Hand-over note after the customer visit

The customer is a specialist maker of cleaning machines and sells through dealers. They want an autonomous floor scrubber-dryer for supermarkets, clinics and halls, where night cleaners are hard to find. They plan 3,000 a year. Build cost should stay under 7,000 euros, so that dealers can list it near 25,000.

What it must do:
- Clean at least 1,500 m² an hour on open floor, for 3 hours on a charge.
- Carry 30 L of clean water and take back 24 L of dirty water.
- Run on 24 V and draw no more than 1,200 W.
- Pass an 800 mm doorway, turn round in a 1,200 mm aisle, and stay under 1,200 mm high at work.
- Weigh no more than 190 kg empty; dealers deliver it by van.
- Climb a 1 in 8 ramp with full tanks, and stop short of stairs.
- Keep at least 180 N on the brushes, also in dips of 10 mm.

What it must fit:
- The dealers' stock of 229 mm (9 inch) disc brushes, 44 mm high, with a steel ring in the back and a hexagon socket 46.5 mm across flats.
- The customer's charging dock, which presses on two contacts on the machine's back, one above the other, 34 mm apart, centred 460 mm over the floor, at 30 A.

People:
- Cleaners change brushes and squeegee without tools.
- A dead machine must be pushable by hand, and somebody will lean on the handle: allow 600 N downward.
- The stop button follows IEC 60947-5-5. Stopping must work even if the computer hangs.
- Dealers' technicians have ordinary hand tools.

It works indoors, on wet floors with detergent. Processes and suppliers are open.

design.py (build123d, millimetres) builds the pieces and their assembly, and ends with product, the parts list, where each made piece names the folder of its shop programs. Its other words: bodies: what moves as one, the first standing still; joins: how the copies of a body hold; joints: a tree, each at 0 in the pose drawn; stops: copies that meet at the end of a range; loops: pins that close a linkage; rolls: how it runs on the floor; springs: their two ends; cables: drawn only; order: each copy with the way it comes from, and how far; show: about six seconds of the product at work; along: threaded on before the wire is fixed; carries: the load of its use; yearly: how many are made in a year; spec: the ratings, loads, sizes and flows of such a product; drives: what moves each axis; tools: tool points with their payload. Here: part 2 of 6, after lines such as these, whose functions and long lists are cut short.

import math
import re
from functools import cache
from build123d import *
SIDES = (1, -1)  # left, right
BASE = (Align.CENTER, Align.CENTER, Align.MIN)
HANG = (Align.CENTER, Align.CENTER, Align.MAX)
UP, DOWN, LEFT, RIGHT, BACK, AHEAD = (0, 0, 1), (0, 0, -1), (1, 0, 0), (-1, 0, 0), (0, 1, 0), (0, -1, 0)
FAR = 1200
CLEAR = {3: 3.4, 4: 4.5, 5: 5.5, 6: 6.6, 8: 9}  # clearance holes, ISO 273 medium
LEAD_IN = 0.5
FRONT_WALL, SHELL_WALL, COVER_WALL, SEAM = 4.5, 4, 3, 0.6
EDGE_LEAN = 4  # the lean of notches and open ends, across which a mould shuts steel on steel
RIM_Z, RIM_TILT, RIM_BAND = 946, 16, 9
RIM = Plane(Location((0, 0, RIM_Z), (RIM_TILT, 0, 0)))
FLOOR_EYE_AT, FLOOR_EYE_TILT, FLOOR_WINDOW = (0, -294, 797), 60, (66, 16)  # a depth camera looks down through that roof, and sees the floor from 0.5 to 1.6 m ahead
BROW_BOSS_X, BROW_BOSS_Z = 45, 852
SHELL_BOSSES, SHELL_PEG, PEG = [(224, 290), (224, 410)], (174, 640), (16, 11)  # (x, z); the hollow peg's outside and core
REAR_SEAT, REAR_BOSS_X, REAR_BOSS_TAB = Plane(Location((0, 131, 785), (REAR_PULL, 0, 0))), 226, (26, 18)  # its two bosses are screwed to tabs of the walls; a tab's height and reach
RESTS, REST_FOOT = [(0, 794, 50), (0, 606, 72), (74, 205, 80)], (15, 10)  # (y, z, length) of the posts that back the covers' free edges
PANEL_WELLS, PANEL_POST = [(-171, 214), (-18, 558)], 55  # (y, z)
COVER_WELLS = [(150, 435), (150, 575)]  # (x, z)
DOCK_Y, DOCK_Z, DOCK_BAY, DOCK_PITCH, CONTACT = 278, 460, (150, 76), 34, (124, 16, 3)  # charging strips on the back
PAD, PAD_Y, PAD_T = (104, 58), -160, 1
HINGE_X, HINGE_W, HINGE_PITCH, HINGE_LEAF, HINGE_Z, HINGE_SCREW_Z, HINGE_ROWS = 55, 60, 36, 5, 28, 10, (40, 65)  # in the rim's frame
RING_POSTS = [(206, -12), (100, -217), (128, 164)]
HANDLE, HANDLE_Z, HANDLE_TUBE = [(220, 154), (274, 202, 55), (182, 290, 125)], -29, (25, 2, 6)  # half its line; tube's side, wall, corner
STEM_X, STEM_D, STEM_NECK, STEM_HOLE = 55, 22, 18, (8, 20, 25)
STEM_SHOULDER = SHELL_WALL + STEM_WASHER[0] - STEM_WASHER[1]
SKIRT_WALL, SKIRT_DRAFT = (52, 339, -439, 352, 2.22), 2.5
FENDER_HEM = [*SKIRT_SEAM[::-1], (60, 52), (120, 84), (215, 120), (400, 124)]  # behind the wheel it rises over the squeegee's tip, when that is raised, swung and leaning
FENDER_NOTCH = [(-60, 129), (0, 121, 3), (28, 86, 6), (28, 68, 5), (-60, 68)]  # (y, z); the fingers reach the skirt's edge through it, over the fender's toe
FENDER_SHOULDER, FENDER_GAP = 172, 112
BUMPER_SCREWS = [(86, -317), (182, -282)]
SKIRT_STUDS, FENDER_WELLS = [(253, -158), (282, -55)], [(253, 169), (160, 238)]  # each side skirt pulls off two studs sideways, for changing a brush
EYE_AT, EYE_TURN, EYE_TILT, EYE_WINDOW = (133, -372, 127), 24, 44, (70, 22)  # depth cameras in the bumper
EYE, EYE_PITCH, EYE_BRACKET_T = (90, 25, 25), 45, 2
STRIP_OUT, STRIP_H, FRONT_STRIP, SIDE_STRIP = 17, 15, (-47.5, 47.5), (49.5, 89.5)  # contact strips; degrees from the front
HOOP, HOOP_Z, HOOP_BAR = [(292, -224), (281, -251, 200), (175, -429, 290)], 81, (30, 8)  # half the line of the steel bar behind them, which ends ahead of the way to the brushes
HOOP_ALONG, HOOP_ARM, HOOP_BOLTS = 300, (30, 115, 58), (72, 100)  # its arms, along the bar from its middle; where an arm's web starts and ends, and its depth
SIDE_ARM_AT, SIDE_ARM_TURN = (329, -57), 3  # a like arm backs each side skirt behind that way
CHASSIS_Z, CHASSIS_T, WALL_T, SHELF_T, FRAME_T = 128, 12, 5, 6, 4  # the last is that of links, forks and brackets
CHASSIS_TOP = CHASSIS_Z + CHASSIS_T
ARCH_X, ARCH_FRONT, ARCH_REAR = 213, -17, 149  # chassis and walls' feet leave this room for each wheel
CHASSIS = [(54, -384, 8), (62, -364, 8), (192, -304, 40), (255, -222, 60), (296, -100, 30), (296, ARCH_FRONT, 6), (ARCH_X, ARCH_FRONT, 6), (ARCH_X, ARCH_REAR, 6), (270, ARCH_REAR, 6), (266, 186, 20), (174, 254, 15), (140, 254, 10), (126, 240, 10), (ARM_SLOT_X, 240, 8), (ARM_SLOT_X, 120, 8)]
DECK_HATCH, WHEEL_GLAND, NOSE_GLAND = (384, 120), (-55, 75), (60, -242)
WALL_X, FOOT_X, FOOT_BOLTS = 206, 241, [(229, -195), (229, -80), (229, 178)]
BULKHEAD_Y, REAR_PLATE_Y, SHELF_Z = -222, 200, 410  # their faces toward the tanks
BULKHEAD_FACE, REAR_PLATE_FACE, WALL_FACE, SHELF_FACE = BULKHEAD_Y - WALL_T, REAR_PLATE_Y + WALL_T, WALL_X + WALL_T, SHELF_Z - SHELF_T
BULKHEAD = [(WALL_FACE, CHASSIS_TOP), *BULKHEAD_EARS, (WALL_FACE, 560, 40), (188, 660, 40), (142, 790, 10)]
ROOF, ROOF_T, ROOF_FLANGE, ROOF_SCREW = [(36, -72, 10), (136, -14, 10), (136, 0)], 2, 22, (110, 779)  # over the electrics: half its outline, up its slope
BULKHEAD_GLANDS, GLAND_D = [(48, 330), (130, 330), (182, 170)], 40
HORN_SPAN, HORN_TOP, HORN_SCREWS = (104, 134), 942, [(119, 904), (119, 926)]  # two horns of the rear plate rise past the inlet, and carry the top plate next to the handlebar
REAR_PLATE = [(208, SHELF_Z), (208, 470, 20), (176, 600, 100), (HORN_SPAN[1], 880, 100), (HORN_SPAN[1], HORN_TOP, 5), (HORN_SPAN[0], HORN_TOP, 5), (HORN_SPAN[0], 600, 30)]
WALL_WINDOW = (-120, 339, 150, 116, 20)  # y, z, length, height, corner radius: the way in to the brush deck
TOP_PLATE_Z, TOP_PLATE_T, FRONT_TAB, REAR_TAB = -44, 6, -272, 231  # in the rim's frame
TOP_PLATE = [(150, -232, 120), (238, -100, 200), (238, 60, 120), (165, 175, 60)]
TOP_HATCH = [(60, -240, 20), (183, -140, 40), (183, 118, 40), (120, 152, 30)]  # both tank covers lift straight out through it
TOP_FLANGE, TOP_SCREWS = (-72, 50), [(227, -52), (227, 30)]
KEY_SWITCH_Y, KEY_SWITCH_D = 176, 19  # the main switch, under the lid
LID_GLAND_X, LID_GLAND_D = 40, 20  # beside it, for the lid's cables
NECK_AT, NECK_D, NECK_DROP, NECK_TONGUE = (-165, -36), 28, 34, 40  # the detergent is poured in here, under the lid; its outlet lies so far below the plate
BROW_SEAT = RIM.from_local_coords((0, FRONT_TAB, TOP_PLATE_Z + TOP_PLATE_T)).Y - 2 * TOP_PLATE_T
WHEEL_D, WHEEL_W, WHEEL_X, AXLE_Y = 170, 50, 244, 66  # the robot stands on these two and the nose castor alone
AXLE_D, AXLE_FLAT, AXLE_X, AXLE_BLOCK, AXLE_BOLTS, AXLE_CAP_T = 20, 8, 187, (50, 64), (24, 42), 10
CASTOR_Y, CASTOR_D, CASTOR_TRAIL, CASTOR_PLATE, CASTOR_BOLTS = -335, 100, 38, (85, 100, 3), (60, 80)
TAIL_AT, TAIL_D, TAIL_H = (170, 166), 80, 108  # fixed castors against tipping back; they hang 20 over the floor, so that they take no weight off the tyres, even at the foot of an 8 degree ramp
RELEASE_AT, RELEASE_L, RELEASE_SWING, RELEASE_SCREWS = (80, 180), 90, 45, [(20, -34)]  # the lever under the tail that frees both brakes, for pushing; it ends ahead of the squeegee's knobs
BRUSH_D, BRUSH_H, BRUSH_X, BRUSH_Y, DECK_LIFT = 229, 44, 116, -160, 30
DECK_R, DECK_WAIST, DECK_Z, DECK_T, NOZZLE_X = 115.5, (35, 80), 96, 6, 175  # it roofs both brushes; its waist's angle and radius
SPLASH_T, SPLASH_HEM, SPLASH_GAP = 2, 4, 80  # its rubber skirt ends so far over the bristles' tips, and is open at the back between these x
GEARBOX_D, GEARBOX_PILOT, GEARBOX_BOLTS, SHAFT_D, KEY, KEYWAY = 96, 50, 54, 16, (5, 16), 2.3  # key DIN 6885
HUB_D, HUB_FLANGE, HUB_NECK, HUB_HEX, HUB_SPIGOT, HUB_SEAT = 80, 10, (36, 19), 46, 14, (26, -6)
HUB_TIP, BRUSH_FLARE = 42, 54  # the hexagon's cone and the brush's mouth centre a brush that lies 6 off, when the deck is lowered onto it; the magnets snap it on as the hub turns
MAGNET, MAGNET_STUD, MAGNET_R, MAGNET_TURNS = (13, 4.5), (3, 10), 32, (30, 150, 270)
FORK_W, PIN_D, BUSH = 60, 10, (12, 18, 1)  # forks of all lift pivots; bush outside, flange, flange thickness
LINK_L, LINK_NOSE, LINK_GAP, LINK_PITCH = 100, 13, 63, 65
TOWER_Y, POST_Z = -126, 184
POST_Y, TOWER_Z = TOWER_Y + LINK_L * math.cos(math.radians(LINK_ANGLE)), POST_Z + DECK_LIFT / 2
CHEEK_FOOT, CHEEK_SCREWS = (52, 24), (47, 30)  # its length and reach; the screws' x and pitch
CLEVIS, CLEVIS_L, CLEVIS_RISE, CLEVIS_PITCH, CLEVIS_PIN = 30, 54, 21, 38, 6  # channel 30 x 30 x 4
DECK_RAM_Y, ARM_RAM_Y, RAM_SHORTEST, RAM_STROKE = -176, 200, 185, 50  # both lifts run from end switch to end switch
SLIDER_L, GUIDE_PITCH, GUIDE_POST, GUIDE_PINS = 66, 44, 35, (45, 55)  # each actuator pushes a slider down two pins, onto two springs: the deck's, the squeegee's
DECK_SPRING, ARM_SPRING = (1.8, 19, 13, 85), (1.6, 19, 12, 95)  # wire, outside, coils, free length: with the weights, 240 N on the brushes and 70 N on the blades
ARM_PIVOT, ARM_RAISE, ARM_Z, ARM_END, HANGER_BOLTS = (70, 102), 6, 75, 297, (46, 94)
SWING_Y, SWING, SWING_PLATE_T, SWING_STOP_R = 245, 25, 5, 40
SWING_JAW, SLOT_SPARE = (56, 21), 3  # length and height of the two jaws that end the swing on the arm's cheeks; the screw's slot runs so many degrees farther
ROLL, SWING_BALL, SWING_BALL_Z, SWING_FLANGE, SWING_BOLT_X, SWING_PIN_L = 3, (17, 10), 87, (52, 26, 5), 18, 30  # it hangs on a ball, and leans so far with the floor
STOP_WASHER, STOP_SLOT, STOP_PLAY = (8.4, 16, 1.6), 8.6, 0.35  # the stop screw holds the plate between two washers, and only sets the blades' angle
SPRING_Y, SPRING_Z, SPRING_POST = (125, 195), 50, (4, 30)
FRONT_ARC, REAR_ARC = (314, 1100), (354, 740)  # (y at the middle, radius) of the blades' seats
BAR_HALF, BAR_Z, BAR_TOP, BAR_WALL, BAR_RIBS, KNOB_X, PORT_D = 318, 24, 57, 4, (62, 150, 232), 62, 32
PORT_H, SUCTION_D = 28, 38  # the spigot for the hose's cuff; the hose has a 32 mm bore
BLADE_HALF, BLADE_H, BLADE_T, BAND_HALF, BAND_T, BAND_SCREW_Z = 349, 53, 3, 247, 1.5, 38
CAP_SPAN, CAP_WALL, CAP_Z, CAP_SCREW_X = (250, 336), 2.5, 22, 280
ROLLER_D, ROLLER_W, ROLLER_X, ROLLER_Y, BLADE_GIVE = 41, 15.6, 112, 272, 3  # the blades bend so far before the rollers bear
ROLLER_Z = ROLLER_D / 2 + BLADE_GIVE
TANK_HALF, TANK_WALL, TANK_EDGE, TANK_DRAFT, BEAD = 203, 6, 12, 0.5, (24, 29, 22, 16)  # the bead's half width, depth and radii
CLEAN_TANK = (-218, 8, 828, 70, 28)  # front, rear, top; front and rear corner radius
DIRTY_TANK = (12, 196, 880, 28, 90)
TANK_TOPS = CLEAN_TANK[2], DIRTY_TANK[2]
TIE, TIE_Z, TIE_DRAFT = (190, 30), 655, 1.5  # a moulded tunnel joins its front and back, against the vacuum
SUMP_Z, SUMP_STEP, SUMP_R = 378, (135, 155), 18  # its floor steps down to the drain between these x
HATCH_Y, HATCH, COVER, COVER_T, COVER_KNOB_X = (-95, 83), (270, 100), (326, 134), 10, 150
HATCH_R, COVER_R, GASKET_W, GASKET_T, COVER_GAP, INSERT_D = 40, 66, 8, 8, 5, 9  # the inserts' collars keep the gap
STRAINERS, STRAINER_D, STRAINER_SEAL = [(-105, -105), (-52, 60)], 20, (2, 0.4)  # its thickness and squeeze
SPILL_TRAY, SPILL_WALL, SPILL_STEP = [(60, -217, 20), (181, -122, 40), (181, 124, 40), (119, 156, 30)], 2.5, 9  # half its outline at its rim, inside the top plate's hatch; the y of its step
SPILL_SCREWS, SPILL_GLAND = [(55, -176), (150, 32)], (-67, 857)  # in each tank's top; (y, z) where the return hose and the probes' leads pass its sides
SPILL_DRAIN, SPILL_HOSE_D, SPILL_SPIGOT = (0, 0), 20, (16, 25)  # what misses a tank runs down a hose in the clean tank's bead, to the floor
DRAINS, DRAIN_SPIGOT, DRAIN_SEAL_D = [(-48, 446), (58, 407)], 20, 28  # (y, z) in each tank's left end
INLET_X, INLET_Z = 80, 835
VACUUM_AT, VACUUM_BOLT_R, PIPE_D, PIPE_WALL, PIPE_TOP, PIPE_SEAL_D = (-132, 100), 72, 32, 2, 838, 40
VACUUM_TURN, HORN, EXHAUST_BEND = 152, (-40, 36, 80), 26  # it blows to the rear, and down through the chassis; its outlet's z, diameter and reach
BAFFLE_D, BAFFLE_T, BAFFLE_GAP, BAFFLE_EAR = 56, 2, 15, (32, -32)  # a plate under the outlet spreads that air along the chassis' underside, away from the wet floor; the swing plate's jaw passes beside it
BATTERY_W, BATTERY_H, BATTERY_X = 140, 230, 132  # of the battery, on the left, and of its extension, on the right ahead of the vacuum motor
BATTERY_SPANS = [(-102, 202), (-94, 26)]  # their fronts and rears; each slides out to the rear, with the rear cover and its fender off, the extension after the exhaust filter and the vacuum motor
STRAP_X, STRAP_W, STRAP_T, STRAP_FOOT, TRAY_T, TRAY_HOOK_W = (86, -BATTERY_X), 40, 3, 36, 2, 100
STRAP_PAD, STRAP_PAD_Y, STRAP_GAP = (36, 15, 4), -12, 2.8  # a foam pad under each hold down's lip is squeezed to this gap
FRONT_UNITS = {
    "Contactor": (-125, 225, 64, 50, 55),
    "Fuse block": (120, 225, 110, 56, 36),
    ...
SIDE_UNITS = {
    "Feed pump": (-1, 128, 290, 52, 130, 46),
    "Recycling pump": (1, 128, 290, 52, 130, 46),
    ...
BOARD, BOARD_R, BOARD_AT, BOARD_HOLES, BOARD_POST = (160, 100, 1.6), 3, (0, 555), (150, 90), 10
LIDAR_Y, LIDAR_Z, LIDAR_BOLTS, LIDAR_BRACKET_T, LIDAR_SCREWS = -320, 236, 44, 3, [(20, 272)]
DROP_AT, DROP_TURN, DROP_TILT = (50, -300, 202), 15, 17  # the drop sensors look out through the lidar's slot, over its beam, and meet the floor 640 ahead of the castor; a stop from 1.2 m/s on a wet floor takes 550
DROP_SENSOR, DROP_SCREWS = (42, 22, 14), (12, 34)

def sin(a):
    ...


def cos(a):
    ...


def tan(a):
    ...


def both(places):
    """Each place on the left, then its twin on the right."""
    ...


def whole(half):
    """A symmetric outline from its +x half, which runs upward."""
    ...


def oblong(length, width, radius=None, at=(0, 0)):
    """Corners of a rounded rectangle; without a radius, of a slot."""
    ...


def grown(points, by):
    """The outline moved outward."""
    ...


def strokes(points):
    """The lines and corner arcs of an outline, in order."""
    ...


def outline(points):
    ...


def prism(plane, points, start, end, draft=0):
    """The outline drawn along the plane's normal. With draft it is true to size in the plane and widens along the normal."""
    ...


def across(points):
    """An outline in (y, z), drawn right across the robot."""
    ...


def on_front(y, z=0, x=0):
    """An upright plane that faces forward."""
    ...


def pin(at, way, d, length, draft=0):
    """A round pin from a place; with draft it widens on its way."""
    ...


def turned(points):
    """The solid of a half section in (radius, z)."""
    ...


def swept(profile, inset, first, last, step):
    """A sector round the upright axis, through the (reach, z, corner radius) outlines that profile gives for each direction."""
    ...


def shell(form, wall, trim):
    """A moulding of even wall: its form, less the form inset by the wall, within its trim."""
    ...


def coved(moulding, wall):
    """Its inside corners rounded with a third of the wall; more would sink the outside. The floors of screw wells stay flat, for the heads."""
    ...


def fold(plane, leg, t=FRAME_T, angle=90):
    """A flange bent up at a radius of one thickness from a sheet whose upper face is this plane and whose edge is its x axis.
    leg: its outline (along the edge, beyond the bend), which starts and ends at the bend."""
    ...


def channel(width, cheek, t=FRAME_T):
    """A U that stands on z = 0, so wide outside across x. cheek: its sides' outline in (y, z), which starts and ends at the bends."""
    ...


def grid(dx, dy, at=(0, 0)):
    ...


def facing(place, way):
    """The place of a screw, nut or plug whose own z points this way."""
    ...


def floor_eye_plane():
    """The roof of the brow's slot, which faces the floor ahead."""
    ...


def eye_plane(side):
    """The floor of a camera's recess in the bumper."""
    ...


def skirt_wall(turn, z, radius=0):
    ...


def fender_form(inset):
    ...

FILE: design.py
def fender_hem():
    return across([*[(y + SEAM, z) for y, z in FENDER_HEM], (400, 300), (FENDER_HEM[0][0] + SEAM, 300)])


def fender_notch():
    return prism(Plane.YZ.offset(SKIRT_WALL[1]), FENDER_NOTCH, -30, 80, 1)


def fender_trim():
    return (fender_hem() - fender_notch()) & prism(Plane.XY, [(280, -60), (400, -60), (400, 420), (FENDER_GAP, 420), (FENDER_GAP, 260), (150, 215), (214, 204), (225, 150), (280, 60)], 0, 220)


@cache
def make_left_fender():
    with BuildPart() as part:
        add(coved(shell(fender_form, COVER_WALL, fender_trim()), COVER_WALL), clean=False)
        add([pin((x, y, CHASSIS_TOP - 1), UP, CLEAR[5], COVER_WALL + 2) for x, y in FENDER_WELLS], mode=Mode.SUBTRACT, clean=False)
    return part.part


def make_right_fender():
    with BuildPart() as part:
        add(make_left_fender(), clean=False)
        mirror(about=Plane.YZ, mode=Mode.REPLACE)
    return part.part


def strip_profile(turn):
    (r, z, _), lip = skirt_wall(turn, SKIRT_WALL[0]), skirt_wall(turn, SKIRT_WALL[0] + STRIP_H + 6)
    return [(r, z), (r + STRIP_OUT, z, 7), (r + STRIP_OUT, z + STRIP_H, 7), (r + 3, z + STRIP_H, 1), (lip[0] + 3, lip[1], 2), lip[:2]]


def make_front_strip():
    with BuildPart() as part:
        add(swept(strip_profile, 0, *FRONT_STRIP, 8), clean=False)
    return part.part


@cache
def make_left_strip():
    with BuildPart() as part:
        add(swept(strip_profile, 0, *SIDE_STRIP, 8), clean=False)
    return part.part


def make_right_strip():
    with BuildPart() as part:
        add(make_left_strip(), clean=False)
        mirror(about=Plane.YZ, mode=Mode.REPLACE)
    return part.part


def make_pad():
    with BuildPart() as part:
        with BuildSketch():
            SlotOverall(*PAD)
        extrude(amount=PAD_T)
    return part.part


def make_charging_strip():
    with BuildPart() as part:
        with BuildSketch():
            SlotOverall(*CONTACT[:2])
            with GridLocations(CONTACT[0] - CONTACT[1], 0, 2, 1):
                Circle(CLEAR[5] / 2, mode=Mode.SUBTRACT)
        extrude(amount=CONTACT[2])
    return part.part


def handle_line():
    """The handlebar's centre line, from its left tip to its right."""
    return Wire(strokes(whole(HANDLE))[:-1])


def make_handlebar():
    side, wall, corner = HANDLE_TUBE
    line = handle_line()
    with BuildPart() as part:
        with BuildSketch(Plane(line @ 0, UP, line % 0)):
            RectangleRounded(side, side, corner)
            RectangleRounded(side - 2 * wall, side - 2 * wall, corner - wall, mode=Mode.SUBTRACT)
        sweep(path=line)
    return part.part


STEM_L = HANDLE[-1][1] - HANDLE_TUBE[0] / 2 - REAR_TAB


def make_handle_stem():
    thread, tapped, drilled = STEM_HOLE
    with BuildPart() as part:
        with BuildSketch(Plane.XZ):
            Polygon((0, 0), (STEM_NECK / 2 - LEAD_IN, 0), (STEM_NECK / 2, LEAD_IN), (STEM_NECK / 2, STEM_SHOULDER), (STEM_D / 2, STEM_SHOULDER), (STEM_D / 2, STEM_L), (0, STEM_L), align=None)
        revolve(axis=Axis.Z)
        Cylinder(thread / 2, tapped, align=BASE, mode=Mode.SUBTRACT)
        Cylinder(3.4, drilled, align=BASE, mode=Mode.SUBTRACT)
    return part.part


# ---------------------------------------------------------------- Chassis and frame


def eye_bracket_plane(side):
    """Under the chassis, where a camera's bracket starts to bend: y runs out to the camera."""
    back = eye_plane(side).offset(-COVER_WALL - 0.5 - EYE[2] - EYE_BRACKET_T)
    corner = back.origin + back.y_dir * ((CHASSIS_Z - EYE_BRACKET_T - back.origin.Z) / back.y_dir.Z)
    plane = Plane(corner, back.x_dir, DOWN)
    return Plane(plane.from_local_coords((0, -EYE_BRACKET_T * tan(45 - EYE_TILT / 2), 0)), plane.x_dir, DOWN)


EYE_BRACKET_SCREWS = both([(18, -18)])


@cache
def hoop_line():
    """The bumper bar's centre line, from its left end to its right."""
    return Wire(strokes(whole(HOOP))[:-1])


def hoop_seat(along, width, z):
    """The plane of what is so wide and meets the bar's inner face, so far left of its middle: y runs inboard, z down."""
    line = hoop_line()
    a, b = (line @ u + (line % u).cross(Vector(UP)) * HOOP_BAR[1] / 2 for u in (0.5 - (along + k * width / 2) / line.length for k in SIDES))
    return Plane((a + b) / 2 + Vector(0, 0, z), b - a, DOWN)


def hoop_arms():
    x, y = SIDE_ARM_AT
    return [hoop_seat(s * HOOP_ALONG, FORK_W, CHASSIS_Z) for s in SIDES] + [Plane((s * x, y, CHASSIS_Z), (-sin(SIDE_ARM_TURN), -s * cos(SIDE_ARM_TURN), 0), DOWN) for s in SIDES]


def make_bumper_bar():
    line = hoop_line()
    with BuildPart() as part:
        with BuildSketch(Plane(line @ 0, UP, line % 0)):
            Rectangle(*HOOP_BAR)
        sweep(path=line)
    return part.part


def make_bumper_arm():
    """Its web lies under the chassis, z = 0; its cheeks reach down to the bar, y = 0, and clear the brush deck behind it."""
    start, end, depth = HOOP_ARM
    top = CHASSIS_Z - HOOP_Z - HOOP_BAR[0] / 2 + 2
    with BuildPart() as part:
        add(channel(FORK_W, [(start, 2 * FRAME_T), (start, 13, 4), (0, top), (0, depth), (18, depth, 10), (HOOP_BOLTS[0], 20, 30), (end, 20, 5), (end, 2 * FRAME_T)]))
        with Locations([(0, y) for y in HOOP_BOLTS]):
            Hole(CLEAR[8] / 2, 6)
    return part.part


def tray_screws(k):
    """Of the battery (0) or its extension (1)."""
    front, rear = BATTERY_SPANS[k]
    return [(SIDES[k] * (BATTERY_X - BATTERY_W / 2 - 14), y) for y in (front + 12, rear - 12)]


STRAP_HOLES = both([(STRAP_W / 2 - 11, STRAP_FOOT - 12)])


def strap_screws(k):
    """A driver comes straight down on them: the battery's stand behind the shelf, the extension's go in before the frame."""
    return [(STRAP_X[k] + x, BATTERY_SPANS[k][1] + y) for x, y in STRAP_HOLES]


def release_screws():
    return [(RELEASE_AT[0] + x, RELEASE_AT[1] + y) for x, y in both(RELEASE_SCREWS)]


def guides(y):
    return [(0, y + k * GUIDE_PITCH / 2) for k in SIDES]


VACUUM = Location((*VACUUM_AT, SHELF_FACE), (0, 0, VACUUM_TURN))
EXHAUST_AT = tuple((VACUUM * Pos(0, -HORN[2] - 2 - EXHAUST_BEND)).position)[:2]


def baffle_posts(at=EXHAUST_AT):
    return [(at[0] + s * BAFFLE_EAR[0], at[1] + s * BAFFLE_EAR[1]) for s in SIDES]


def axle_bolts():
    return both(grid(*AXLE_BOLTS, (AXLE_X, AXLE_Y)))


def tail_bolts():
    return both(grid(*CASTOR_BOLTS, TAIL_AT))


def clevis_screws(y):
    return [(0, y + k * CLEVIS_PITCH / 2) for k in SIDES]


def cheek_screws(y):
    return grid(2 * CHEEK_SCREWS[0], CHEEK_SCREWS[1], (0, y))


def make_chassis():
    eyes = [tuple(eye_bracket_plane(s).from_local_coords(p))[:2] for s in SIDES for p in EYE_BRACKET_SCREWS]
    arms = [tuple(seat.from_local_coords((0, y)))[:2] for seat in hoop_arms() for y in HOOP_BOLTS]
    tapped = {
        8: both(FOOT_BOLTS) + axle_bolts() + tail_bolts() + grid(*CASTOR_BOLTS, (0, CASTOR_Y)) + cheek_screws(POST_Y) + [(0, y) for y in HANGER_BOLTS] + arms,
        6: [at for k in (0, 1) for at in tray_screws(k) + strap_screws(k)],
        5: both(BUMPER_SCREWS + SKIRT_STUDS + FENDER_WELLS) + release_screws(),
        4: eyes + baffle_posts(),
    }
    plain = {GLAND_D: [WHEEL_GLAND, EXHAUST_AT], LID_GLAND_D: both([NOSE_GLAND]), SPILL_HOSE_D + 6: [SPILL_DRAIN]}
    with BuildPart() as part:
        with BuildSketch():
            add(outline(whole(CHASSIS)))
            with Locations((0, BRUSH_Y)):
                RectangleRounded(*DECK_HATCH, 15, mode=Mode.SUBTRACT)
            for d, places in (tapped | plain).items():
                with Locations(places):
                    Circle(d / 2, mode=Mode.SUBTRACT)
        extrude(amount=CHASSIS_T)
    return part.part


def unit_screws(a, b, length, height):
    """The screws in the feet of a unit whose middle is at (a, b): four in a large one, else two."""
    return grid(length + 12, height - 24, (a, b)) if height > 90 else [(a + k * (length / 2 + 6), b) for k in SIDES]


NECK = RIM.location * Pos(*NECK_AT, TOP_PLATE_Z - TOP_PLATE_T)
NECK_OUTLET = tuple((NECK * Pos(0, 0, -NECK_DROP)).position)[1:]

def side_wall(side):
    """A wall of the frame, with two feet on the chassis, a flange under the top plate and a tab for the rear shell, all turned outward."""
    under, (start, end), outside, (high, out_tab) = TOP_PLATE_Z - TOP_PLATE_T, TOP_FLANGE, side * WALL_FACE, REAR_BOSS_TAB
    on = lambda plane, y, z, r=0: (*tuple(plane.from_local_coords((0, y, z)))[1:], r)
    root, neck, pin_z, bend = CHASSIS_TOP + 2 * WALL_T, under - 2 * WALL_T, SHELF_FACE - CLEVIS_RISE, -2 * WALL_T
    arch = [(ARCH_FRONT, root), (ARCH_FRONT, root + WALL_T, 3), (ARCH_REAR, root + WALL_T, 3), (ARCH_REAR, root)]
    notch = [(REAR_PLATE_Y, pin_z - 16, 4), (REAR_PLATE_Y - 14, pin_z - 16, 5), (REAR_PLATE_Y - 14, pin_z + 14, 5), (REAR_PLATE_Y, pin_z + 14, 4)]  # way for the rear actuator's pin
    tab = [on(REAR_SEAT, bend - 6, -high / 2 - 20, 15), on(REAR_SEAT, bend - 6, -high / 2, 3), on(REAR_SEAT, bend, -high / 2), on(REAR_SEAT, bend, high / 2), on(REAR_SEAT, bend - 6, high / 2, 3)]
    top = [on(RIM, end, neck), on(RIM, start, neck), on(RIM, start, neck - 12, 5)]
    plate = [(BULKHEAD_Y, root), *arch, (REAR_PLATE_Y, root), *notch, (REAR_PLATE_Y, 470, 30), (165, 680, 100), *tab, *top, (-150, 800, 40), (BULKHEAD_Y, 560, 60)]
    leg = lambda a, b, way, out: [(way * a, 0), (way * a, out, 6), (way * b, out, 6), (way * b, 0)]
    out = FOOT_X - WALL_X - 2 * WALL_T
    face = Plane((outside, 0, 0), BACK, LEFT)
    with BuildPart() as part:
        add(prism(face, plate, 0, -side * WALL_T))
        add([fold(Plane((outside, 0, root), (0, -side, 0), (side, 0, 0)), leg(*span, -side, out), WALL_T) for span in ((BULKHEAD_Y, ARCH_FRONT), (ARCH_REAR, REAR_PLATE_Y))])
        add(fold(Plane(RIM.from_local_coords((outside, 0, neck)), RIM.y_dir * side, (side, 0, 0)), leg(start, end, side, out - 3), WALL_T))
        add(fold(Plane(REAR_SEAT.from_local_coords((outside, bend, 0)), REAR_SEAT.z_dir * -side, (side, 0, 0)), leg(-high / 2, high / 2, 1, out_tab), WALL_T))
        add(prism(face, oblong(*WALL_WINDOW[2:], WALL_WINDOW[:2]), -8, 8), mode=Mode.SUBTRACT)
        with Locations([(side * x, y, CHASSIS_TOP) for x, y in FOOT_BOLTS]):
            Hole(CLEAR[8] / 2, 6)
        with Locations([RIM.location * Pos(side * x, y, under) for x, y in TOP_SCREWS]):
            Hole(2.5, 6)  # M5
        with Locations(REAR_SEAT.location * facing((side * REAR_BOSS_X, 0, 0), BACK)):
            Hole(CLEAR[4] / 2, 6)
        with Locations([face.location * Pos(*p) for p in PANEL_WELLS]):
            Hole(2.5, 6)  # M5
        with Locations([face.location * Pos(*p) for s, *unit in SIDE_UNITS.values() if s == side for p in unit_screws(*unit[:4])] + [face.location * Pos(y, z) for y, z, _ in RESTS]):
            Hole(2, 6)  # M4
        with Locations([face.location * Pos(*p) for p in (DRAINS if side > 0 else [NECK_OUTLET])]):
            Hole(DRAIN_SPIGOT / 2 + 6 if side > 0 else LID_GLAND_D / 2, 6)
    return part.part


def make_left_wall():
    return side_wall(1)


def make_right_wall():
    return side_wall(-1)


def make_bulkhead():
    holes = {
        GLAND_D: both(BULKHEAD_GLANDS),
        PEG[0] + 1.5: both([SHELL_PEG]),
        CLEAR[4]: both(SHELL_BOSSES),
        4: both([*LIDAR_SCREWS, ROOF_SCREW]) + [p for unit in FRONT_UNITS.values() for p in unit_screws(*unit[:4])],
        3: grid(*BOARD_HOLES, BOARD_AT),
    }
    with BuildPart() as part:
        with BuildSketch():
            add(outline(whole(BULKHEAD)))
            for d, places in holes.items():
                with Locations(places):
                    Circle(d / 2, mode=Mode.SUBTRACT)
        extrude(amount=WALL_T)
    return part.part


def floor_eye_seat(out=0):
    """The back of the camera that watches the floor, or so far behind it."""
    return floor_eye_plane().offset(-COVER_WALL - 0.5 - EYE[2] - out)


def roof_plane():
    """The drip roof's underside, where it starts to bend down the bulkhead."""
    seat = floor_eye_seat()
    root = BULKHEAD_FACE - ROOF_T * (2 - cos(FLOOR_EYE_TILT))
    return Plane(seat.origin + seat.y_dir * ((root - seat.origin.Y) / seat.y_dir.Y), seat.x_dir, seat.z_dir)


def make_drip_roof():
    """In the product's frame. It rises above the clean tank, sheds what is spilt back behind the bulkhead, and carries the camera."""
    plane, half = roof_plane(), ROOF[-1][0]
    with BuildPart() as part:
        add(prism(plane, whole(ROOF), -ROOF_T, 0))
        add(fold(plane, whole([(half, 0), (half, ROOF_FLANGE, 5)]), ROOF_T, FLOOR_EYE_TILT))
        with Locations([floor_eye_seat().location * Pos(k * EYE_PITCH / 2, 0) for k in SIDES]):
            Hole(CLEAR[3] / 2, 3)
        with Locations([facing((x, BULKHEAD_FACE, z), BACK) for x, z in both([ROOF_SCREW])]):
            Hole(CLEAR[4] / 2, 3)
    return part.part


VACUUM_LUGS = [(VACUUM_BOLT_R * cos(a), VACUUM_BOLT_R * sin(a)) for a in (-30, 90, 210)]


def vacuum_screws():
    return [tuple((VACUUM * Pos(*at)).position)[:2] for at in VACUUM_LUGS]


def make_shelf():
    tongue, step = ARM_RAM_Y + CLEVIS_L / 2 + 4, SUMP_STEP[0] - 12
    edge = whole([(WALL_X, BULKHEAD_Y), (WALL_X, REAR_PLATE_FACE), (25, REAR_PLATE_FACE, 5), (25, tongue, 8)])
    edge[1:2] = [(WALL_X, CLEAN_TANK[1]), (step, CLEAN_TANK[1], 15), (step, REAR_PLATE_FACE)]  # the sump hangs through here
    holes = {
        PIPE_SEAL_D + 12: [VACUUM_AT],
        SPILL_HOSE_D + 6: [SPILL_DRAIN],
        STRAINER_D: STRAINERS,  # M20 x 1.5
        5: vacuum_screws() + clevis_screws(DECK_RAM_Y) + clevis_screws(ARM_RAM_Y),
    }
    with BuildPart() as part:
        with BuildSketch():
            add(outline(edge))
            for d, places in holes.items():
                with Locations(places):
                    Circle(d / 2, mode=Mode.SUBTRACT)
        extrude(amount=SHELF_T)
    return part.part


def make_rear_plate():
    with BuildPart() as part:
        with BuildSketch():
            add(outline(whole(REAR_PLATE)))
            with Locations(both(COVER_WELLS)):
                Circle(2.5, mode=Mode.SUBTRACT)  # M5
            with Locations(both(HORN_SCREWS)):
                Circle(3, mode=Mode.SUBTRACT)  # M6
        extrude(amount=WALL_T)
    return part.part


def hinge_screws():
    return [(s * HINGE_X + k * HINGE_PITCH / 2, HINGE_SCREW_Z) for s in SIDES for k in SIDES]


def make_top_plate():
    """In the rim's frame. Its front tab carries the brow, its rear one the handlebar and the lid; two more hang down behind the rear plate's horns."""
    t, front, rear = TOP_PLATE_T, BROW_BOSS_X + 15, HINGE_X + HINGE_W / 2
    root, ear, sill = REAR_TAB - 2 * t, HINGE_SCREW_Z + 8 - TOP_PLATE_Z - t, HANDLE_Z + 13 - TOP_PLATE_Z - t
    (inner, outer), knee = HORN_SPAN, (REAR_PLATE_FACE - t + (TOP_PLATE_Z - 2 * t) * sin(RIM_TILT)) / cos(RIM_TILT)
    drop = RIM.from_local_coords((0, knee, TOP_PLATE_Z - 2 * t)).Z - HORN_SCREWS[0][1] + 11
    half = [(front, FRONT_TAB), (front, FRONT_TAB + 7, 3), *TOP_PLATE, (outer, knee - 4, 3), (outer, knee), (inner, knee), (inner, knee - 6, 5.9), (rear, knee - 6, 13), (rear, root)]  # the handlebar's load passes round this relief
    with BuildPart() as part:
        add(prism(Plane.XY.offset(TOP_PLATE_Z), whole(half), -t, 0))
        add(prism(Plane.XY.offset(TOP_PLATE_Z), whole(TOP_HATCH), -t, 0), mode=Mode.SUBTRACT)
        add(prism(Plane.XY.offset(TOP_PLATE_Z), oblong(2 * NECK_TONGUE, NECK_TONGUE, at=(NECK_AT[0] - NECK_TONGUE / 2, NECK_AT[1])), -t, 0))
        add(fold(Plane((0, FRONT_TAB, TOP_PLATE_Z), RIGHT, UP), whole([(front, 0), (front, 27, 6)]), t, 90 + RIM_TILT))
        add(fold(Plane((0, root, TOP_PLATE_Z), LEFT, UP), whole([(rear, 0), (rear, ear, 4), (rear - HINGE_W, ear, 4), (rear - HINGE_W, sill, 4)]), t))
        add([fold(Plane((s * (inner + outer) / 2, knee, TOP_PLATE_Z - t), RIGHT, DOWN), whole([((outer - inner) / 2, 0), ((outer - inner) / 2, drop, 6)]), t, 90 + RIM_TILT) for s in SIDES])
        holes = {CLEAR[5]: both(TOP_SCREWS), 4: both(RING_POSTS), KEY_SWITCH_D + 0.4: [(0, KEY_SWITCH_Y)], LID_GLAND_D: both([(LID_GLAND_X, KEY_SWITCH_Y)]), NECK_D + 0.5: [NECK_AT]}
        for d, places in holes.items():
            with Locations([(x, y, TOP_PLATE_Z) for x, y in places]):
                Hole(d / 2, t + 1)
        with Locations([facing((x, REAR_TAB, z), BACK) for x, z in hinge_screws()]):
            Hole(2.5, t + 1)  # M5
        with Locations([facing((s * STEM_X, REAR_TAB, HANDLE_Z), BACK) for s in SIDES]):
            Hole(CLEAR[8] / 2, t + 1)
        with Locations([RIM.location.inverse() * facing((s * BROW_BOSS_X, BROW_SEAT, BROW_BOSS_Z), AHEAD) for s in SIDES]):
            Hole(CLEAR[4] / 2, t + 1)
        with Locations([RIM.location.inverse() * facing((x, REAR_PLATE_FACE, z), BACK) for x, z in both(HORN_SCREWS)]):
            Hole(CLEAR[6] / 2, t + 1)
    return part.part


def make_camera_bracket():
    t, slope = EYE_BRACKET_T, 90 - EYE_TILT
    lens = eye_bracket_plane(1).location.inverse() * eye_plane(1).offset(-COVER_WALL - 0.5 - EYE[2]).location
    with BuildPart() as part:
        add(prism(Plane.XY, whole([(32, -28, 5), (32, 0)]), -t, 0))
        add(fold(Plane.XY, whole([(32, 0), (32, 34, 5)]), t, slope))
        with Locations(EYE_BRACKET_SCREWS):
            Hole(CLEAR[4] / 2, 3)
        with Locations([lens * Pos(k * EYE_PITCH / 2, 0) for k in SIDES]):
            Hole(CLEAR[3] / 2, 3)
    return part.part


def drop_flange(side):
    """The outer face of a flange of the lidar's bracket, at its drop sensor's lens: x runs back along the sensor, y up."""
    (x, y, z), back = DROP_AT, Vector(-side * sin(DROP_TURN), cos(DROP_TURN), 0)
    return Plane((side * x, y, z), back, back.cross(Vector(UP)))


def drop_place(side, along=0, out=0):
    """On a drop sensor's axis, so far behind its lens and so far out from its flange."""
    return drop_flange(side).location * Rot(0, 0, DROP_TILT) * Pos(along, 0, side * out)


def make_lidar_bracket():
    """In the product's frame: it holds the lidar upside down over the slot, and a drop sensor on each flange beside it."""
    t, length = LIDAR_BRACKET_T, DROP_SENSOR[0]
    root, rise = BULKHEAD_FACE - 2 * t, LIDAR_Z - DROP_AT[2]
    edge = lambda side, along, inward: drop_flange(side).from_local_coords((along, rise, -side * inward))
    wing = [(*tuple(edge(1, along, inward))[:2], r) for along, inward, r in ((0, 3 * t, 2), (0, 2 * t, 0), (length, 2 * t, 0), (length, 3 * t, 2))]
    with BuildPart() as part:
        add(prism(Plane.XY.offset(LIDAR_Z), whole([(32, LIDAR_Y - 31, 6), *wing, (32, root - 8, 10), (32, root)]), 0, t))
        add(fold(Plane((0, root, LIDAR_Z + t), LEFT, UP), whole([(32, 0), (32, 42, 6)]), t))
        add([fold(Plane(edge(s, 0, 2 * t), drop_flange(s).x_dir * s, DOWN), [(0, 0), (0, rise + 4, 4), (s * length, rise - 8, 4), (s * length, 0)], t) for s in SIDES])
        with Locations([(x, y, LIDAR_Z) for x, y in grid(LIDAR_BOLTS, LIDAR_BOLTS, (0, LIDAR_Y))]):
            Hole(CLEAR[4] / 2, 4)
        with Locations([facing((x, BULKHEAD_FACE, z), BACK) for x, z in both(LIDAR_SCREWS)]):
            Hole(CLEAR[4] / 2, 4)
        with Locations([drop_place(s, along) for s in SIDES for along in DROP_SCREWS]):
            Hole(2, 4)  # M4
    return part.part


def make_exhaust_baffle():
    with BuildPart() as part:
        with BuildSketch() as blank:
            Circle(BAFFLE_D / 2)
            SlotCenterPoint((0, 0), BAFFLE_EAR, 14)
            fillet(blank.vertices().filter_by(lambda v: abs(Vector(v).length - BAFFLE_D / 2) < 0.01 and abs(v.Y) > 1), 3)
            with Locations(baffle_posts((0, 0))):
                Circle(CLEAR[4] / 2, mode=Mode.SUBTRACT)
        extrude(amount=BAFFLE_T)
    return part.part


def battery_tray(k):
    """In plan in the product's frame. The pack slides between its lips and under the hook at its front."""
    t, side, (nose, rear) = TRAY_T, SIDES[k], BATTERY_SPANS[k]
    x, half, front, tail, lip = side * BATTERY_X, BATTERY_W / 2 - 1.5, nose + 1.5, rear + STRAP_FOOT, (rear - nose) / 2 - 32
    outer, inner, a, b = x + side * half, x - side * half, STRAP_X[k] - side * STRAP_W / 2, STRAP_X[k] + side * STRAP_W / 2
    tab, top = tray_screws(k)[0][0] - side * 10, BATTERY_H + 0.2
    tabs = [(tab, rear, 4), (tab, rear - 24, 4), (inner, rear - 24, 2), (inner, nose + 24, 2), (tab, nose + 24, 4), (tab, front, 4)]
    with BuildPart() as part:
        add(prism(Plane.XY, [(outer, front), (outer, rear, 4), (b, rear, 4), (b, tail, 5), (a, tail, 5), (a, rear, 4), *tabs], 0, t))
        add([fold(Plane((x + s * half, (nose + rear) / 2, t), (0, -s, 0), UP), whole([(lip, 0), (lip, 26, 8)]), t) for s in SIDES])
        add(fold(Plane((x, front, t), RIGHT, UP), whole([(TRAY_HOOK_W / 2, 0), (TRAY_HOOK_W / 2, top - 2 * t)]), t))
        add(fold(Plane((x, front - t, top), RIGHT, BACK), whole([(TRAY_HOOK_W / 2, 0), (TRAY_HOOK_W / 2, 16, 5)]), t))
        with Locations(tray_screws(k) + strap_screws(k)):
            Hole(CLEAR[6] / 2, 4)
    return part.part


def make_battery_tray():
    return battery_tray(0)


def make_extension_tray():
    return battery_tray(1)


def make_hold_down():
    """A Z behind a pack, y = 0, whose foot stands on the tray, z = 0."""
    t, half, top = STRAP_T, STRAP_W / 2, BATTERY_H + STRAP_GAP - STRAP_T
    with BuildPart() as part:
        add(prism(Plane.XZ, whole([(half, 2 * t), (half, top)]), -t, 0))
        add(fold(Plane((0, t, 2 * t), LEFT, BACK), whole([(half, 0), (half, STRAP_FOOT - 2 * t, 5)]), t))
        add(fold(Plane((0, 0, top), LEFT, AHEAD), whole([(half, 0), (half, 18, 5)]), t))
        with Locations(STRAP_HOLES):
            Hole(CLEAR[6] / 2, 4)
    return part.part


# ---------------------------------------------------------------- Wheels and brush deck


AXLE_SLOT = AXLE_D + 0.06
AXLE_BLOCK_Z = WHEEL_D / 2 - AXLE_FLAT + 0.5  # the cap stays clear of the block, so that it bears on the axle's flat


def make_axle_block():
    """About the axle."""
    with BuildPart() as part:
        with Locations((0, 0, AXLE_BLOCK_Z - WHEEL_D / 2)):
            Box(*AXLE_BLOCK, CHASSIS_Z - AXLE_BLOCK_Z, align=BASE)
        with BuildSketch(Plane.YZ):
            with Locations((0, -AXLE_SLOT / 2 - (AXLE_SLOT - AXLE_D) / 2)):
                SlotCenterToCenter(AXLE_SLOT, AXLE_SLOT, rotation=90)
        extrude(amount=AXLE_BLOCK[0], both=True, mode=Mode.SUBTRACT)
        chamfer(part.edges().group_by(Axis.Z)[0].filter_by(Axis.X).sort_by(Axis.Y)[1:3], LEAD_IN)
        with GridLocations(*AXLE_BOLTS, 2, 2):
            Hole(CLEAR[8] / 2)
    return part.part


def make_axle_cap():
    with BuildPart() as part:
        with BuildSketch():
            RectangleRounded(*AXLE_BLOCK, 5)
            with GridLocations(*AXLE_BOLTS, 2, 2):
                Circle(CLEAR[8] / 2, mode=Mode.SUBTRACT)
        extrude(amount=AXLE_CAP_T)
    return part.part


def deck_outline():
    angle, radius = DECK_WAIST
    shoulder = BRUSH_X - DECK_R * tan(angle / 2)
    half = [(0, shoulder * tan(angle) - DECK_R, radius), (shoulder, -DECK_R, DECK_R), (BRUSH_X + DECK_R, -DECK_R, DECK_R), (BRUSH_X + DECK_R, DECK_R, DECK_R), (shoulder, DECK_R, DECK_R)]
    return half + [(-x, -y, r) for x, y, r in half]


def make_deck_plate():
    with BuildPart() as part:
        with BuildSketch():
            add(outline(deck_outline()))
            with Locations(both([(BRUSH_X, 0)])):
                Circle(GEARBOX_PILOT / 2 + 0.2, mode=Mode.SUBTRACT)
                with GridLocations(GEARBOX_BOLTS, GEARBOX_BOLTS, 2, 2):
                    Circle(CLEAR[6] / 2, mode=Mode.SUBTRACT)
            with Locations(cheek_screws(TOWER_Y - BRUSH_Y)):
                Circle(3, mode=Mode.SUBTRACT)  # M6
            with Locations(guides(DECK_RAM_Y - BRUSH_Y)):
                Circle(4, mode=Mode.SUBTRACT)  # M8
            with Locations(both([(NOZZLE_X, 0)])):
                Circle(5, mode=Mode.SUBTRACT)  # M10 x 1
        extrude(amount=DECK_T)
    return part.part


def make_deck_skirt():
    """A rubber profile that grips the deck's edge, whose underside is z = 0, and hangs round the brushes."""
    edge, t = deck_outline(), SPLASH_T
    with BuildPart() as part:
        for lip, low, high in ((0, DECK_LIFT + SPLASH_HEM - DECK_Z, -t), (0.8, -t, 0), (0, 0, DECK_T), (6, DECK_T, DECK_T + t)):
            with BuildSketch(Plane.XY.offset(low)):
                add(outline(grown(edge, t)))
                add(outline(grown(edge, -lip)), mode=Mode.SUBTRACT)
                Rectangle(2 * SPLASH_GAP, DECK_R, align=(Align.CENTER, Align.MIN), mode=Mode.SUBTRACT)
            extrude(amount=high - low, dir=UP)
    return part.part


def pivot_holes(places, d=PIN_D):
    return [pin((-FORK_W, y, z), LEFT, d, 2 * FORK_W) for y, z in places]


def cheek(low, screw):
    """One side of a fork for both links, whose lower pivot is so high over the foot; the foot is turned outward."""
    (length, out), t, nose = CHEEK_FOOT, FRAME_T, LINK_NOSE + 2
    with BuildPart() as part:
        add(prism(Plane.YZ, whole([(length / 2, 2 * t), (length / 2, 14, 3), (nose, 16, 3), (nose, low + LINK_PITCH + nose, nose - 1)]), FORK_W / 2 - t, FORK_W / 2))
        add(fold(Plane((FORK_W / 2, 0, 2 * t), AHEAD, LEFT), whole([(length / 2, 0), (length / 2, out, 6)])))
        add(pivot_holes([(0, low), (0, low + LINK_PITCH)]), mode=Mode.SUBTRACT)
        with Locations(cheek_screws(0)[:2]):
            Hole(CLEAR[screw] / 2, 6)
    return part.part


def make_frame_cheek():
    return cheek(POST_Z - CHASSIS_TOP, 8)


def make_deck_cheek():
    return cheek(TOWER_Z - DECK_Z - DECK_T, 6)


LINK_W, LINK_DROP = LINK_GAP + 2 * FRAME_T, LINK_NOSE + 2 * FRAME_T + 5


def make_link():
    """Web down, its pivots at y = 0 and LINK_L."""
    n, t, a, b = LINK_NOSE, FRAME_T, 28, LINK_L - 28
    cheek = [(a, 2 * t), (a, LINK_DROP - n, 3), (-n, LINK_DROP - n, n), (-n, LINK_DROP + n, n), (LINK_L + n, LINK_DROP + n, n), (LINK_L + n, LINK_DROP - n, n), (b, LINK_DROP - n, 3), (b, 2 * t)]
    with BuildPart() as part:
        add(channel(LINK_W, cheek))
        add(pivot_holes([(0, LINK_DROP), (LINK_L, LINK_DROP)], BUSH[0]), mode=Mode.SUBTRACT)
    return part.part


def clevis(length, places, d):
    """A length of channel, with a cross hole for an actuator's pin and these holes in its web."""
    with BuildPart() as part:
        with BuildSketch(Plane.XZ):
            Rectangle(CLEVIS, CLEVIS, align=(Align.CENTER, Align.MIN))
            with Locations((0, FRAME_T)):
                Rectangle(CLEVIS - 2 * FRAME_T, CLEVIS, align=(Align.CENTER, Align.MIN), mode=Mode.SUBTRACT)
        extrude(amount=length / 2, both=True)
        add(pivot_holes([(0, CLEVIS_RISE)], CLEVIS_PIN + 0.2), mode=Mode.SUBTRACT)
        with Locations(places):
            Hole(d / 2, 6)
    return part.part


def make_clevis():
    return clevis(CLEVIS_L, clevis_screws(0), CLEAR[5])


def make_slider():
    return clevis(SLIDER_L, guides(0), BUSH[0])


PRESS_L = [GUIDE_POST + length - BUSH[2] - FRAME_T for length in GUIDE_PINS]  # the springs' length while a lift is raised


def coil(wire, outside, length):
    with BuildPart() as part:
        Cylinder(outside / 2, length, align=BASE)
        Hole(outside / 2 - wire)
    return part.part


def make_deck_spring():
    return coil(*DECK_SPRING[:2], PRESS_L[0])


def make_arm_spring():
    return coil(*ARM_SPRING[:2], PRESS_L[1])


MAGNET_POCKET = MAGNET[0] + 0.5


def make_brush_hub():
    """Its flange's underside, on which the brush seats, is z = 0."""
    (neck, top), (seat, floor) = HUB_NECK, HUB_SEAT
    with BuildPart() as part:
        with BuildSketch(Plane.XZ):
            Polygon((0, 0), (HUB_D / 2, 0), (HUB_D / 2, HUB_FLANGE - 1), (HUB_D / 2 - 1, HUB_FLANGE), (neck / 2, HUB_FLANGE), (neck / 2, top - 1), (neck / 2 - 1, top), (0, top), align=None)
        revolve(axis=Axis.Z)
        with BuildSketch():
            RegularPolygon(HUB_HEX / 2, 6, major_radius=False)
        extrude(amount=-HUB_SPIGOT)
        add(turned([(HUB_TIP / 2, -HUB_SPIGOT), (HUB_TIP / 2 + 8, -HUB_SPIGOT), (HUB_TIP / 2 + 8, 8 - HUB_SPIGOT)]), mode=Mode.SUBTRACT)
        Hole(SHAFT_D / 2)
        with Locations((0, 0, top)):
            Cone(SHAFT_D / 2, SHAFT_D / 2 + LEAD_IN, LEAD_IN, align=HANG, mode=Mode.SUBTRACT)
        with Locations((0, 0, floor)):
            Cylinder(seat / 2, HUB_SPIGOT, align=HANG, mode=Mode.SUBTRACT)
        with Locations((SHAFT_D / 2, 0)):
            Box(2 * KEYWAY, KEY[0], 60, mode=Mode.SUBTRACT)  # keyway, DIN 6885
        with PolarLocations(MAGNET_R, len(MAGNET_TURNS), MAGNET_TURNS[0]):
            Cylinder(MAGNET_POCKET / 2, MAGNET[1], align=BASE, mode=Mode.SUBTRACT)
            Hole(CLEAR[MAGNET_STUD[0]] / 2)
    return part.part


# ---------------------------------------------------------------- Squeegee, as it stands on the floor


def make_hanger():
    """Web down, its pivot at y = 0."""
    half, rise = (HANGER_BOLTS[1] - HANGER_BOLTS[0]) / 2, CHASSIS_Z - ARM_PIVOT[1]
    with BuildPart() as part:
        add(channel(FORK_W, whole([(half + 12, 2 * FRAME_T), (half + 12, 22, 5), (14, rise + 14, 10)])))
        add(pivot_holes([(0, rise)]), mode=Mode.SUBTRACT)
        with Locations([(0, k * half) for k in SIDES]):
            Hole(CLEAR[8] / 2, 6)
    return part.part


def make_squeegee_arm():
    """Its web's underside is z = 0."""
    (y, z), n, start = ARM_PIVOT, LINK_NOSE, SPRING_Y[0] - 14
    z -= ARM_Z
    cheek = [(start, 2 * FRAME_T), (start, z - n, 3), (y - n, z - n, n), (y - n, z + n, n), (start + 20, z + n, 40), (ARM_END, 20, 8), (ARM_END, 2 * FRAME_T)]
    holes = {SWING_BALL[0] + 1: [(0, SWING_Y)], 8: [*guides(ARM_RAM_Y), (0, SWING_Y + SWING_STOP_R)], 5: both([(SWING_BOLT_X, SWING_Y)]), 4: [(0, SPRING_Y[0])]}  # M8, M5, M4
    with BuildPart() as part:
        add(channel(LINK_W, cheek))
        add(pivot_holes([(y, z)], BUSH[0]), mode=Mode.SUBTRACT)
        for d, places in holes.items():
            with Locations(places):
                Hole(d / 2, 6)
    return part.part


def arc_y(arc, x, out=0):
    """The y of a blade's seat at x, or of the arc so far behind it."""
    y, r = arc
    return y - r + math.sqrt((r + out) ** 2 - x * x)


def bar_middle(x):
    return (arc_y(FRONT_ARC, x) + arc_y(REAR_ARC, x)) / 2

def make_swing_plate():
    """It lies on the squeegee, under the arm: a tongue for the centring spring, a slot for the stop screw, two jaws beside the arm, two tabs for the rollers."""
    t, knob, root, (length, high) = SWING_PLATE_T, bar_middle(KNOB_X), ROLLER_X - 2 * SWING_PLATE_T, SWING_JAW
    jaw = (LINK_W / 2 + length / 2 * sin(SWING)) / cos(SWING) - t  # opposite ends of both jaws meet the arm at once
    front, rear = SWING_Y - length / 2, SWING_Y + length / 2
    fork = [(KNOB_X + 22, knob + 14, 5), (KNOB_X + 4.5, knob + 14, 3), (KNOB_X + 4.5, knob - 4.5, 4.5), (KNOB_X - 4.5, knob - 4.5, 4.5), (KNOB_X - 4.5, knob + 14, 3), (KNOB_X - 22, knob + 14, 5), (28, 302, 12)]
    jaws = [(14, front, 10), (jaw, front), (jaw, rear), (jaw - 4, rear, 2.4), (jaw - 4, rear + t, 2.4)]
    wings = [(root, rear + t), (root, rear + t + 20), (root - 4, rear + t + 20, 2)]
    drop, start = BAR_TOP - t - ROLLER_Z, rear + t - ROLLER_Y
    tab = [(start, 0, 0), (start, 6, 4), (-12, drop - 6, 8), (-12, drop + 10, 10), (12, drop + 10, 10), (start + 20, 6, 6), (start + 20, 0, 0)]  # it rakes forward from behind the jaw
    with BuildPart() as part:
        with BuildSketch():
            add(outline(whole([(9, SPRING_Y[1] - 9, 8), *jaws, *wings, *fork])))
            with Locations((0, SWING_Y)):
                Circle(4, mode=Mode.SUBTRACT)  # M8
            SlotArc(CenterArc((0, SWING_Y), SWING_STOP_R, 90 - SWING - SLOT_SPARE, 2 * (SWING + SLOT_SPARE)), STOP_SLOT, mode=Mode.SUBTRACT)
            with Locations((0, SPRING_Y[1])):
                Circle(2, mode=Mode.SUBTRACT)  # M4
        extrude(amount=t)
        add([fold(Plane((s * jaw, SWING_Y, t), (0, -s, 0), UP), whole([(length / 2, 0), (length / 2, high, 2)]), t) for s in SIDES])
        add([fold(Plane((s * root, ROLLER_Y, 0), (0, s, 0), DOWN), [(s * y, z, r) for y, z, r in tab], t) for s in SIDES])
        with Locations([facing((s * ROLLER_X, ROLLER_Y, ROLLER_Z - BAR_TOP), LEFT) for s in SIDES]):
            Hole(3, 6)  # M6
    return part.part


def crescent(x0, x1, out, z):
    """The outline between the two seats from x0 to x1, so much outside them."""
    front, rear = ([Vector(x, arc_y(arc, x, way * out), z) for x in (x0, (x0 + x1) / 2, x1)] for arc, way in ((FRONT_ARC, -1), (REAR_ARC, 1)))
    return Wire([Edge.make_three_point_arc(*front), Edge.make_line(front[2], rear[2]), Edge.make_three_point_arc(*rear[::-1]), Edge.make_line(rear[0], front[0])])


def crescent_block(x0, x1, out, low, high, ends=1):
    """Its sides have one degree of draft, and are true to size at the bands' screws."""
    lean = lambda z: (BAND_SCREW_Z - z) * tan(1)
    return Solid.make_loft([crescent(x0 - ends * lean(z), x1 + ends * lean(z), out + lean(z), z) for z in (low, high)], ruled=True)


def band_screws(arc, way, out=0):
    """The planes of the screws in one seat, or so far outside it; way is -1 for the front one."""
    y, r = arc
    turns = [math.degrees(math.asin(s * x / r)) for x in BAR_RIBS for s in SIDES]
    return [Plane(((r + way * out) * sin(a), y - r + (r + way * out) * cos(a), BAND_SCREW_Z), z_dir=(way * sin(a), way * cos(a), 0)) for a in turns]


def squeegee_casting():
    """The die casting: an upturned trough, with ribs and bosses for the screws."""
    roof = BAR_TOP - BAR_WALL
    with BuildPart() as part:
        add(crescent_block(-BAR_HALF, BAR_HALF, 0, BAR_Z, BAR_TOP))
        add(crescent_block(BAR_WALL - BAR_HALF, BAR_HALF - BAR_WALL, -BAR_WALL, BAR_Z - 1, roof), mode=Mode.SUBTRACT)
        inside = crescent_block(-BAR_HALF, BAR_HALF, -BAR_WALL / 2, BAR_Z - 1, BAR_TOP)
        for plane in band_screws(FRONT_ARC, -1) + band_screws(REAR_ARC, 1):
            add(pin((*tuple(plane.origin - plane.z_dir * 5)[:2], BAND_SCREW_Z - 5), UP, 7.5, roof - BAND_SCREW_Z + 6, 1.5) & inside)
        add([pin((s * KNOB_X, bar_middle(KNOB_X), roof - 13), UP, 13, 14, 1.5) for s in SIDES])
        add([pin((s * KNOB_X, bar_middle(KNOB_X), BAR_TOP + 1), DOWN, 5.4, 20, 1.5) for s in SIDES], mode=Mode.SUBTRACT)
        add([pin((s * CAP_SCREW_X, bar_middle(CAP_SCREW_X), roof - 8), UP, 8, 9, 1.5) for s in SIDES])
        add(pin((0, bar_middle(0), BAR_TOP + PORT_H), DOWN, PORT_D - 0.3, PORT_H + 1, 0.6))
        add(pin((0, bar_middle(0), roof - 1), UP, PORT_D - 6, PORT_H + BAR_WALL + 2, 1), mode=Mode.SUBTRACT)
    return part.part


def make_squeegee_bar():
    with BuildPart() as part:
        add(squeegee_casting())
        with Locations([plane.location for plane in band_screws(FRONT_ARC, -1) + band_screws(REAR_ARC, 1)]):
            Hole(2, 12)  # M4
        with Locations([(s * KNOB_X, bar_middle(KNOB_X), BAR_TOP) for s in SIDES]):
            Hole(4, 20)  # M8
        with Locations([(s * CAP_SCREW_X, bar_middle(CAP_SCREW_X), BAR_TOP) for s in SIDES]):
            Hole(2, 15)  # M4
    return part.part


def curved_strip(arc, way, out, t, half, low, high):
    """A strip that lies so far outside a seat, with the holes for its screws."""
    y, r = arc
    turn = math.degrees(math.asin(half / (r + way * (out + t / 2))))
    with BuildPart() as part:
        with BuildSketch(Plane((0, y - r, 0), (sin(turn), cos(turn), 0), (cos(turn), -sin(turn), 0))):
            with Locations((r + way * (out + t / 2), (low + high) / 2)):
                Rectangle(t, high - low)
        revolve(axis=Axis((0, y - r, 0), UP), revolution_arc=2 * turn)
        with Locations([plane.location for plane in band_screws(arc, way, out)]):
            Hole(CLEAR[4] / 2, 5)
    return part.part


NOTCHES, NOTCH = range(-14, 15, 4), (5, 8)  # degrees along the front blade; width and height


def make_front_blade():
    y, r = FRONT_ARC
    with BuildPart() as part:
        add(curved_strip(FRONT_ARC, -1, 0, BLADE_T, BLADE_HALF, 0, BLADE_H))
        with Locations([Location((r * sin(a), y - r + r * cos(a), 0), (0, 0, -a)) for a in NOTCHES]):
            Box(NOTCH[0], 10, NOTCH[1], align=BASE, mode=Mode.SUBTRACT)  # the water comes in here
    return part.part


def make_rear_blade():
    return curved_strip(REAR_ARC, 1, 0, BLADE_T, BLADE_HALF, 0, BLADE_H)


def make_front_band():
    return curved_strip(FRONT_ARC, -1, BLADE_T, BAND_T, BAND_HALF, BAR_Z, BLADE_H)


def make_rear_band():
    return curved_strip(REAR_ARC, 1, BLADE_T, BAND_T, BAND_HALF, BAR_Z, BLADE_H)


def end_cap_form(inset):
    return crescent_block(CAP_SPAN[0] - 5 - inset, CAP_SPAN[1] + 5 + inset, BLADE_T + CAP_WALL - inset, CAP_Z - 5 - inset, BAR_TOP + CAP_WALL - inset, 0)


def end_cap_trim():
    return prism(Plane.XY.offset(CAP_Z + 15), [(CAP_SPAN[0], 200), (CAP_SPAN[1] - 10, 240), (CAP_SPAN[1] + 12, 310), (CAP_SPAN[0], 400)], -15, 35, -EDGE_LEAN)


def make_left_cap():
    with BuildPart() as part:
        add(coved(shell(end_cap_form, CAP_WALL, end_cap_trim()), CAP_WALL))
        with Locations((CAP_SCREW_X, bar_middle(CAP_SCREW_X), BAR_TOP)):
            Hole(CLEAR[4] / 2, 4)
    return part.part


def make_right_cap():
    with BuildPart() as part:
        add(make_left_cap())
        mirror(about=Plane.YZ, mode=Mode.REPLACE)
    return part.part


# ---------------------------------------------------------------- Tanks, in the product's frame


@cache
def clean_form(inset):
    """Widest at half height, where its mould parts; an upright bead stiffens each long face."""
    front, rear, top, front_r, rear_r = CLEAN_TANK
    (half, depth, shoulder, root), middle = BEAD, (SHELF_Z + top) / 2
    bead = lambda y, way: [(-way * half, y, shoulder), (0, y + way * depth, root), (way * half, y, shoulder)]
    flank = [(TANK_HALF, front, front_r), (TANK_HALF, rear, rear_r)]
    with BuildPart() as part:
        with BuildSketch(Plane.XY.offset(middle)) as waist:
            add(outline(grown([*flank, *bead(rear, -1), *whole(flank)[2:], *bead(front, 1)], -inset)))
        for way in SIDES:
            extrude(waist.sketch, amount=top - middle - inset, dir=(0, 0, way), taper=TANK_DRAFT)
        fillet(part.edges().group_by(Axis.Z)[0] + part.edges().group_by(Axis.Z)[-1], TANK_EDGE - inset)
    return part.part


TIE_Y = sum(DIRTY_TANK[:2]) / 2


@cache
def recovery_form(inset):
    """Its mould parts between front and back, half way through the tie, and the tank shrinks off its other faces."""
    front, rear, top, front_r, rear_r = DIRTY_TANK
    face = [(-FAR, SHELF_Z), (SUMP_STEP[0], SHELF_Z, SUMP_R), (SUMP_STEP[1], SUMP_Z, SUMP_R), (FAR, SUMP_Z), (FAR, top), (-FAR, top)]
    with BuildPart() as part:
        add(prism(Plane.XY, grown(whole([(TANK_HALF, front, front_r), (TANK_HALF, rear, rear_r)]), -inset), 0, FAR))
        add(prism(Plane.XZ, grown(face, -inset), -FAR, FAR), mode=Mode.INTERSECT)
        fillet(part.edges(Select.NEW), TANK_EDGE - inset)
        with BuildSketch(on_front(TIE_Y, TIE_Z)) as waist:
            SlotOverall(*(size + 2 * inset for size in TIE), rotation=90)
        for way in SIDES:
            extrude(waist.sketch, amount=rear - front, dir=(0, way, 0), taper=-TIE_DRAFT, mode=Mode.SUBTRACT)
        fillet([edge for side in part.faces().filter_by(Axis.Y) for mouth in side.inner_wires() for edge in mouth.edges()], TANK_EDGE - inset)
    return part.part


def tank_inserts(k):
    """Those of the clean (0) or the recovery tank (1): two for its cover's knobs, two for the spill tray."""
    return both([(COVER_KNOB_X, HATCH_Y[k]), SPILL_SCREWS[k]])


def tank(form, k):
    with BuildPart() as part:
        add(form(0))
        add(form(TANK_WALL), mode=Mode.SUBTRACT)
        add(prism(Plane.XY.offset(TANK_TOPS[k]), oblong(*HATCH, HATCH_R, (0, HATCH_Y[k])), -TANK_WALL - 1, 1), mode=Mode.SUBTRACT)
        with Locations([(x, y, TANK_TOPS[k]) for x, y in tank_inserts(k)]):
            Hole(INSERT_D / 2, TANK_WALL + 1)  # for M6 inserts
        with Locations((*STRAINERS[k], SHELF_Z)):
            Hole((STRAINER_D + 1) / 2, TANK_WALL + 1)
        with Locations(facing((TANK_HALF, *DRAINS[k]), LEFT)):
            Hole(DRAIN_SEAL_D / 2, 2 * TANK_WALL)
    return part.part


def make_clean_tank():
    return tank(clean_form, 0)


def make_recovery_tank():
    with BuildPart() as part:
        add(tank(recovery_form, 1))
        with Locations((*VACUUM_AT, SHELF_Z)):
            Hole(PIPE_SEAL_D / 2, TANK_WALL + 1)
        with Locations(facing((INLET_X, DIRTY_TANK[1], INLET_Z), BACK)):
            Hole(PIPE_SEAL_D / 2, 2 * TANK_WALL)
    return part.part


SPILL_FLOORS = [top + COVER_GAP + SPILL_WALL for top in TANK_TOPS]
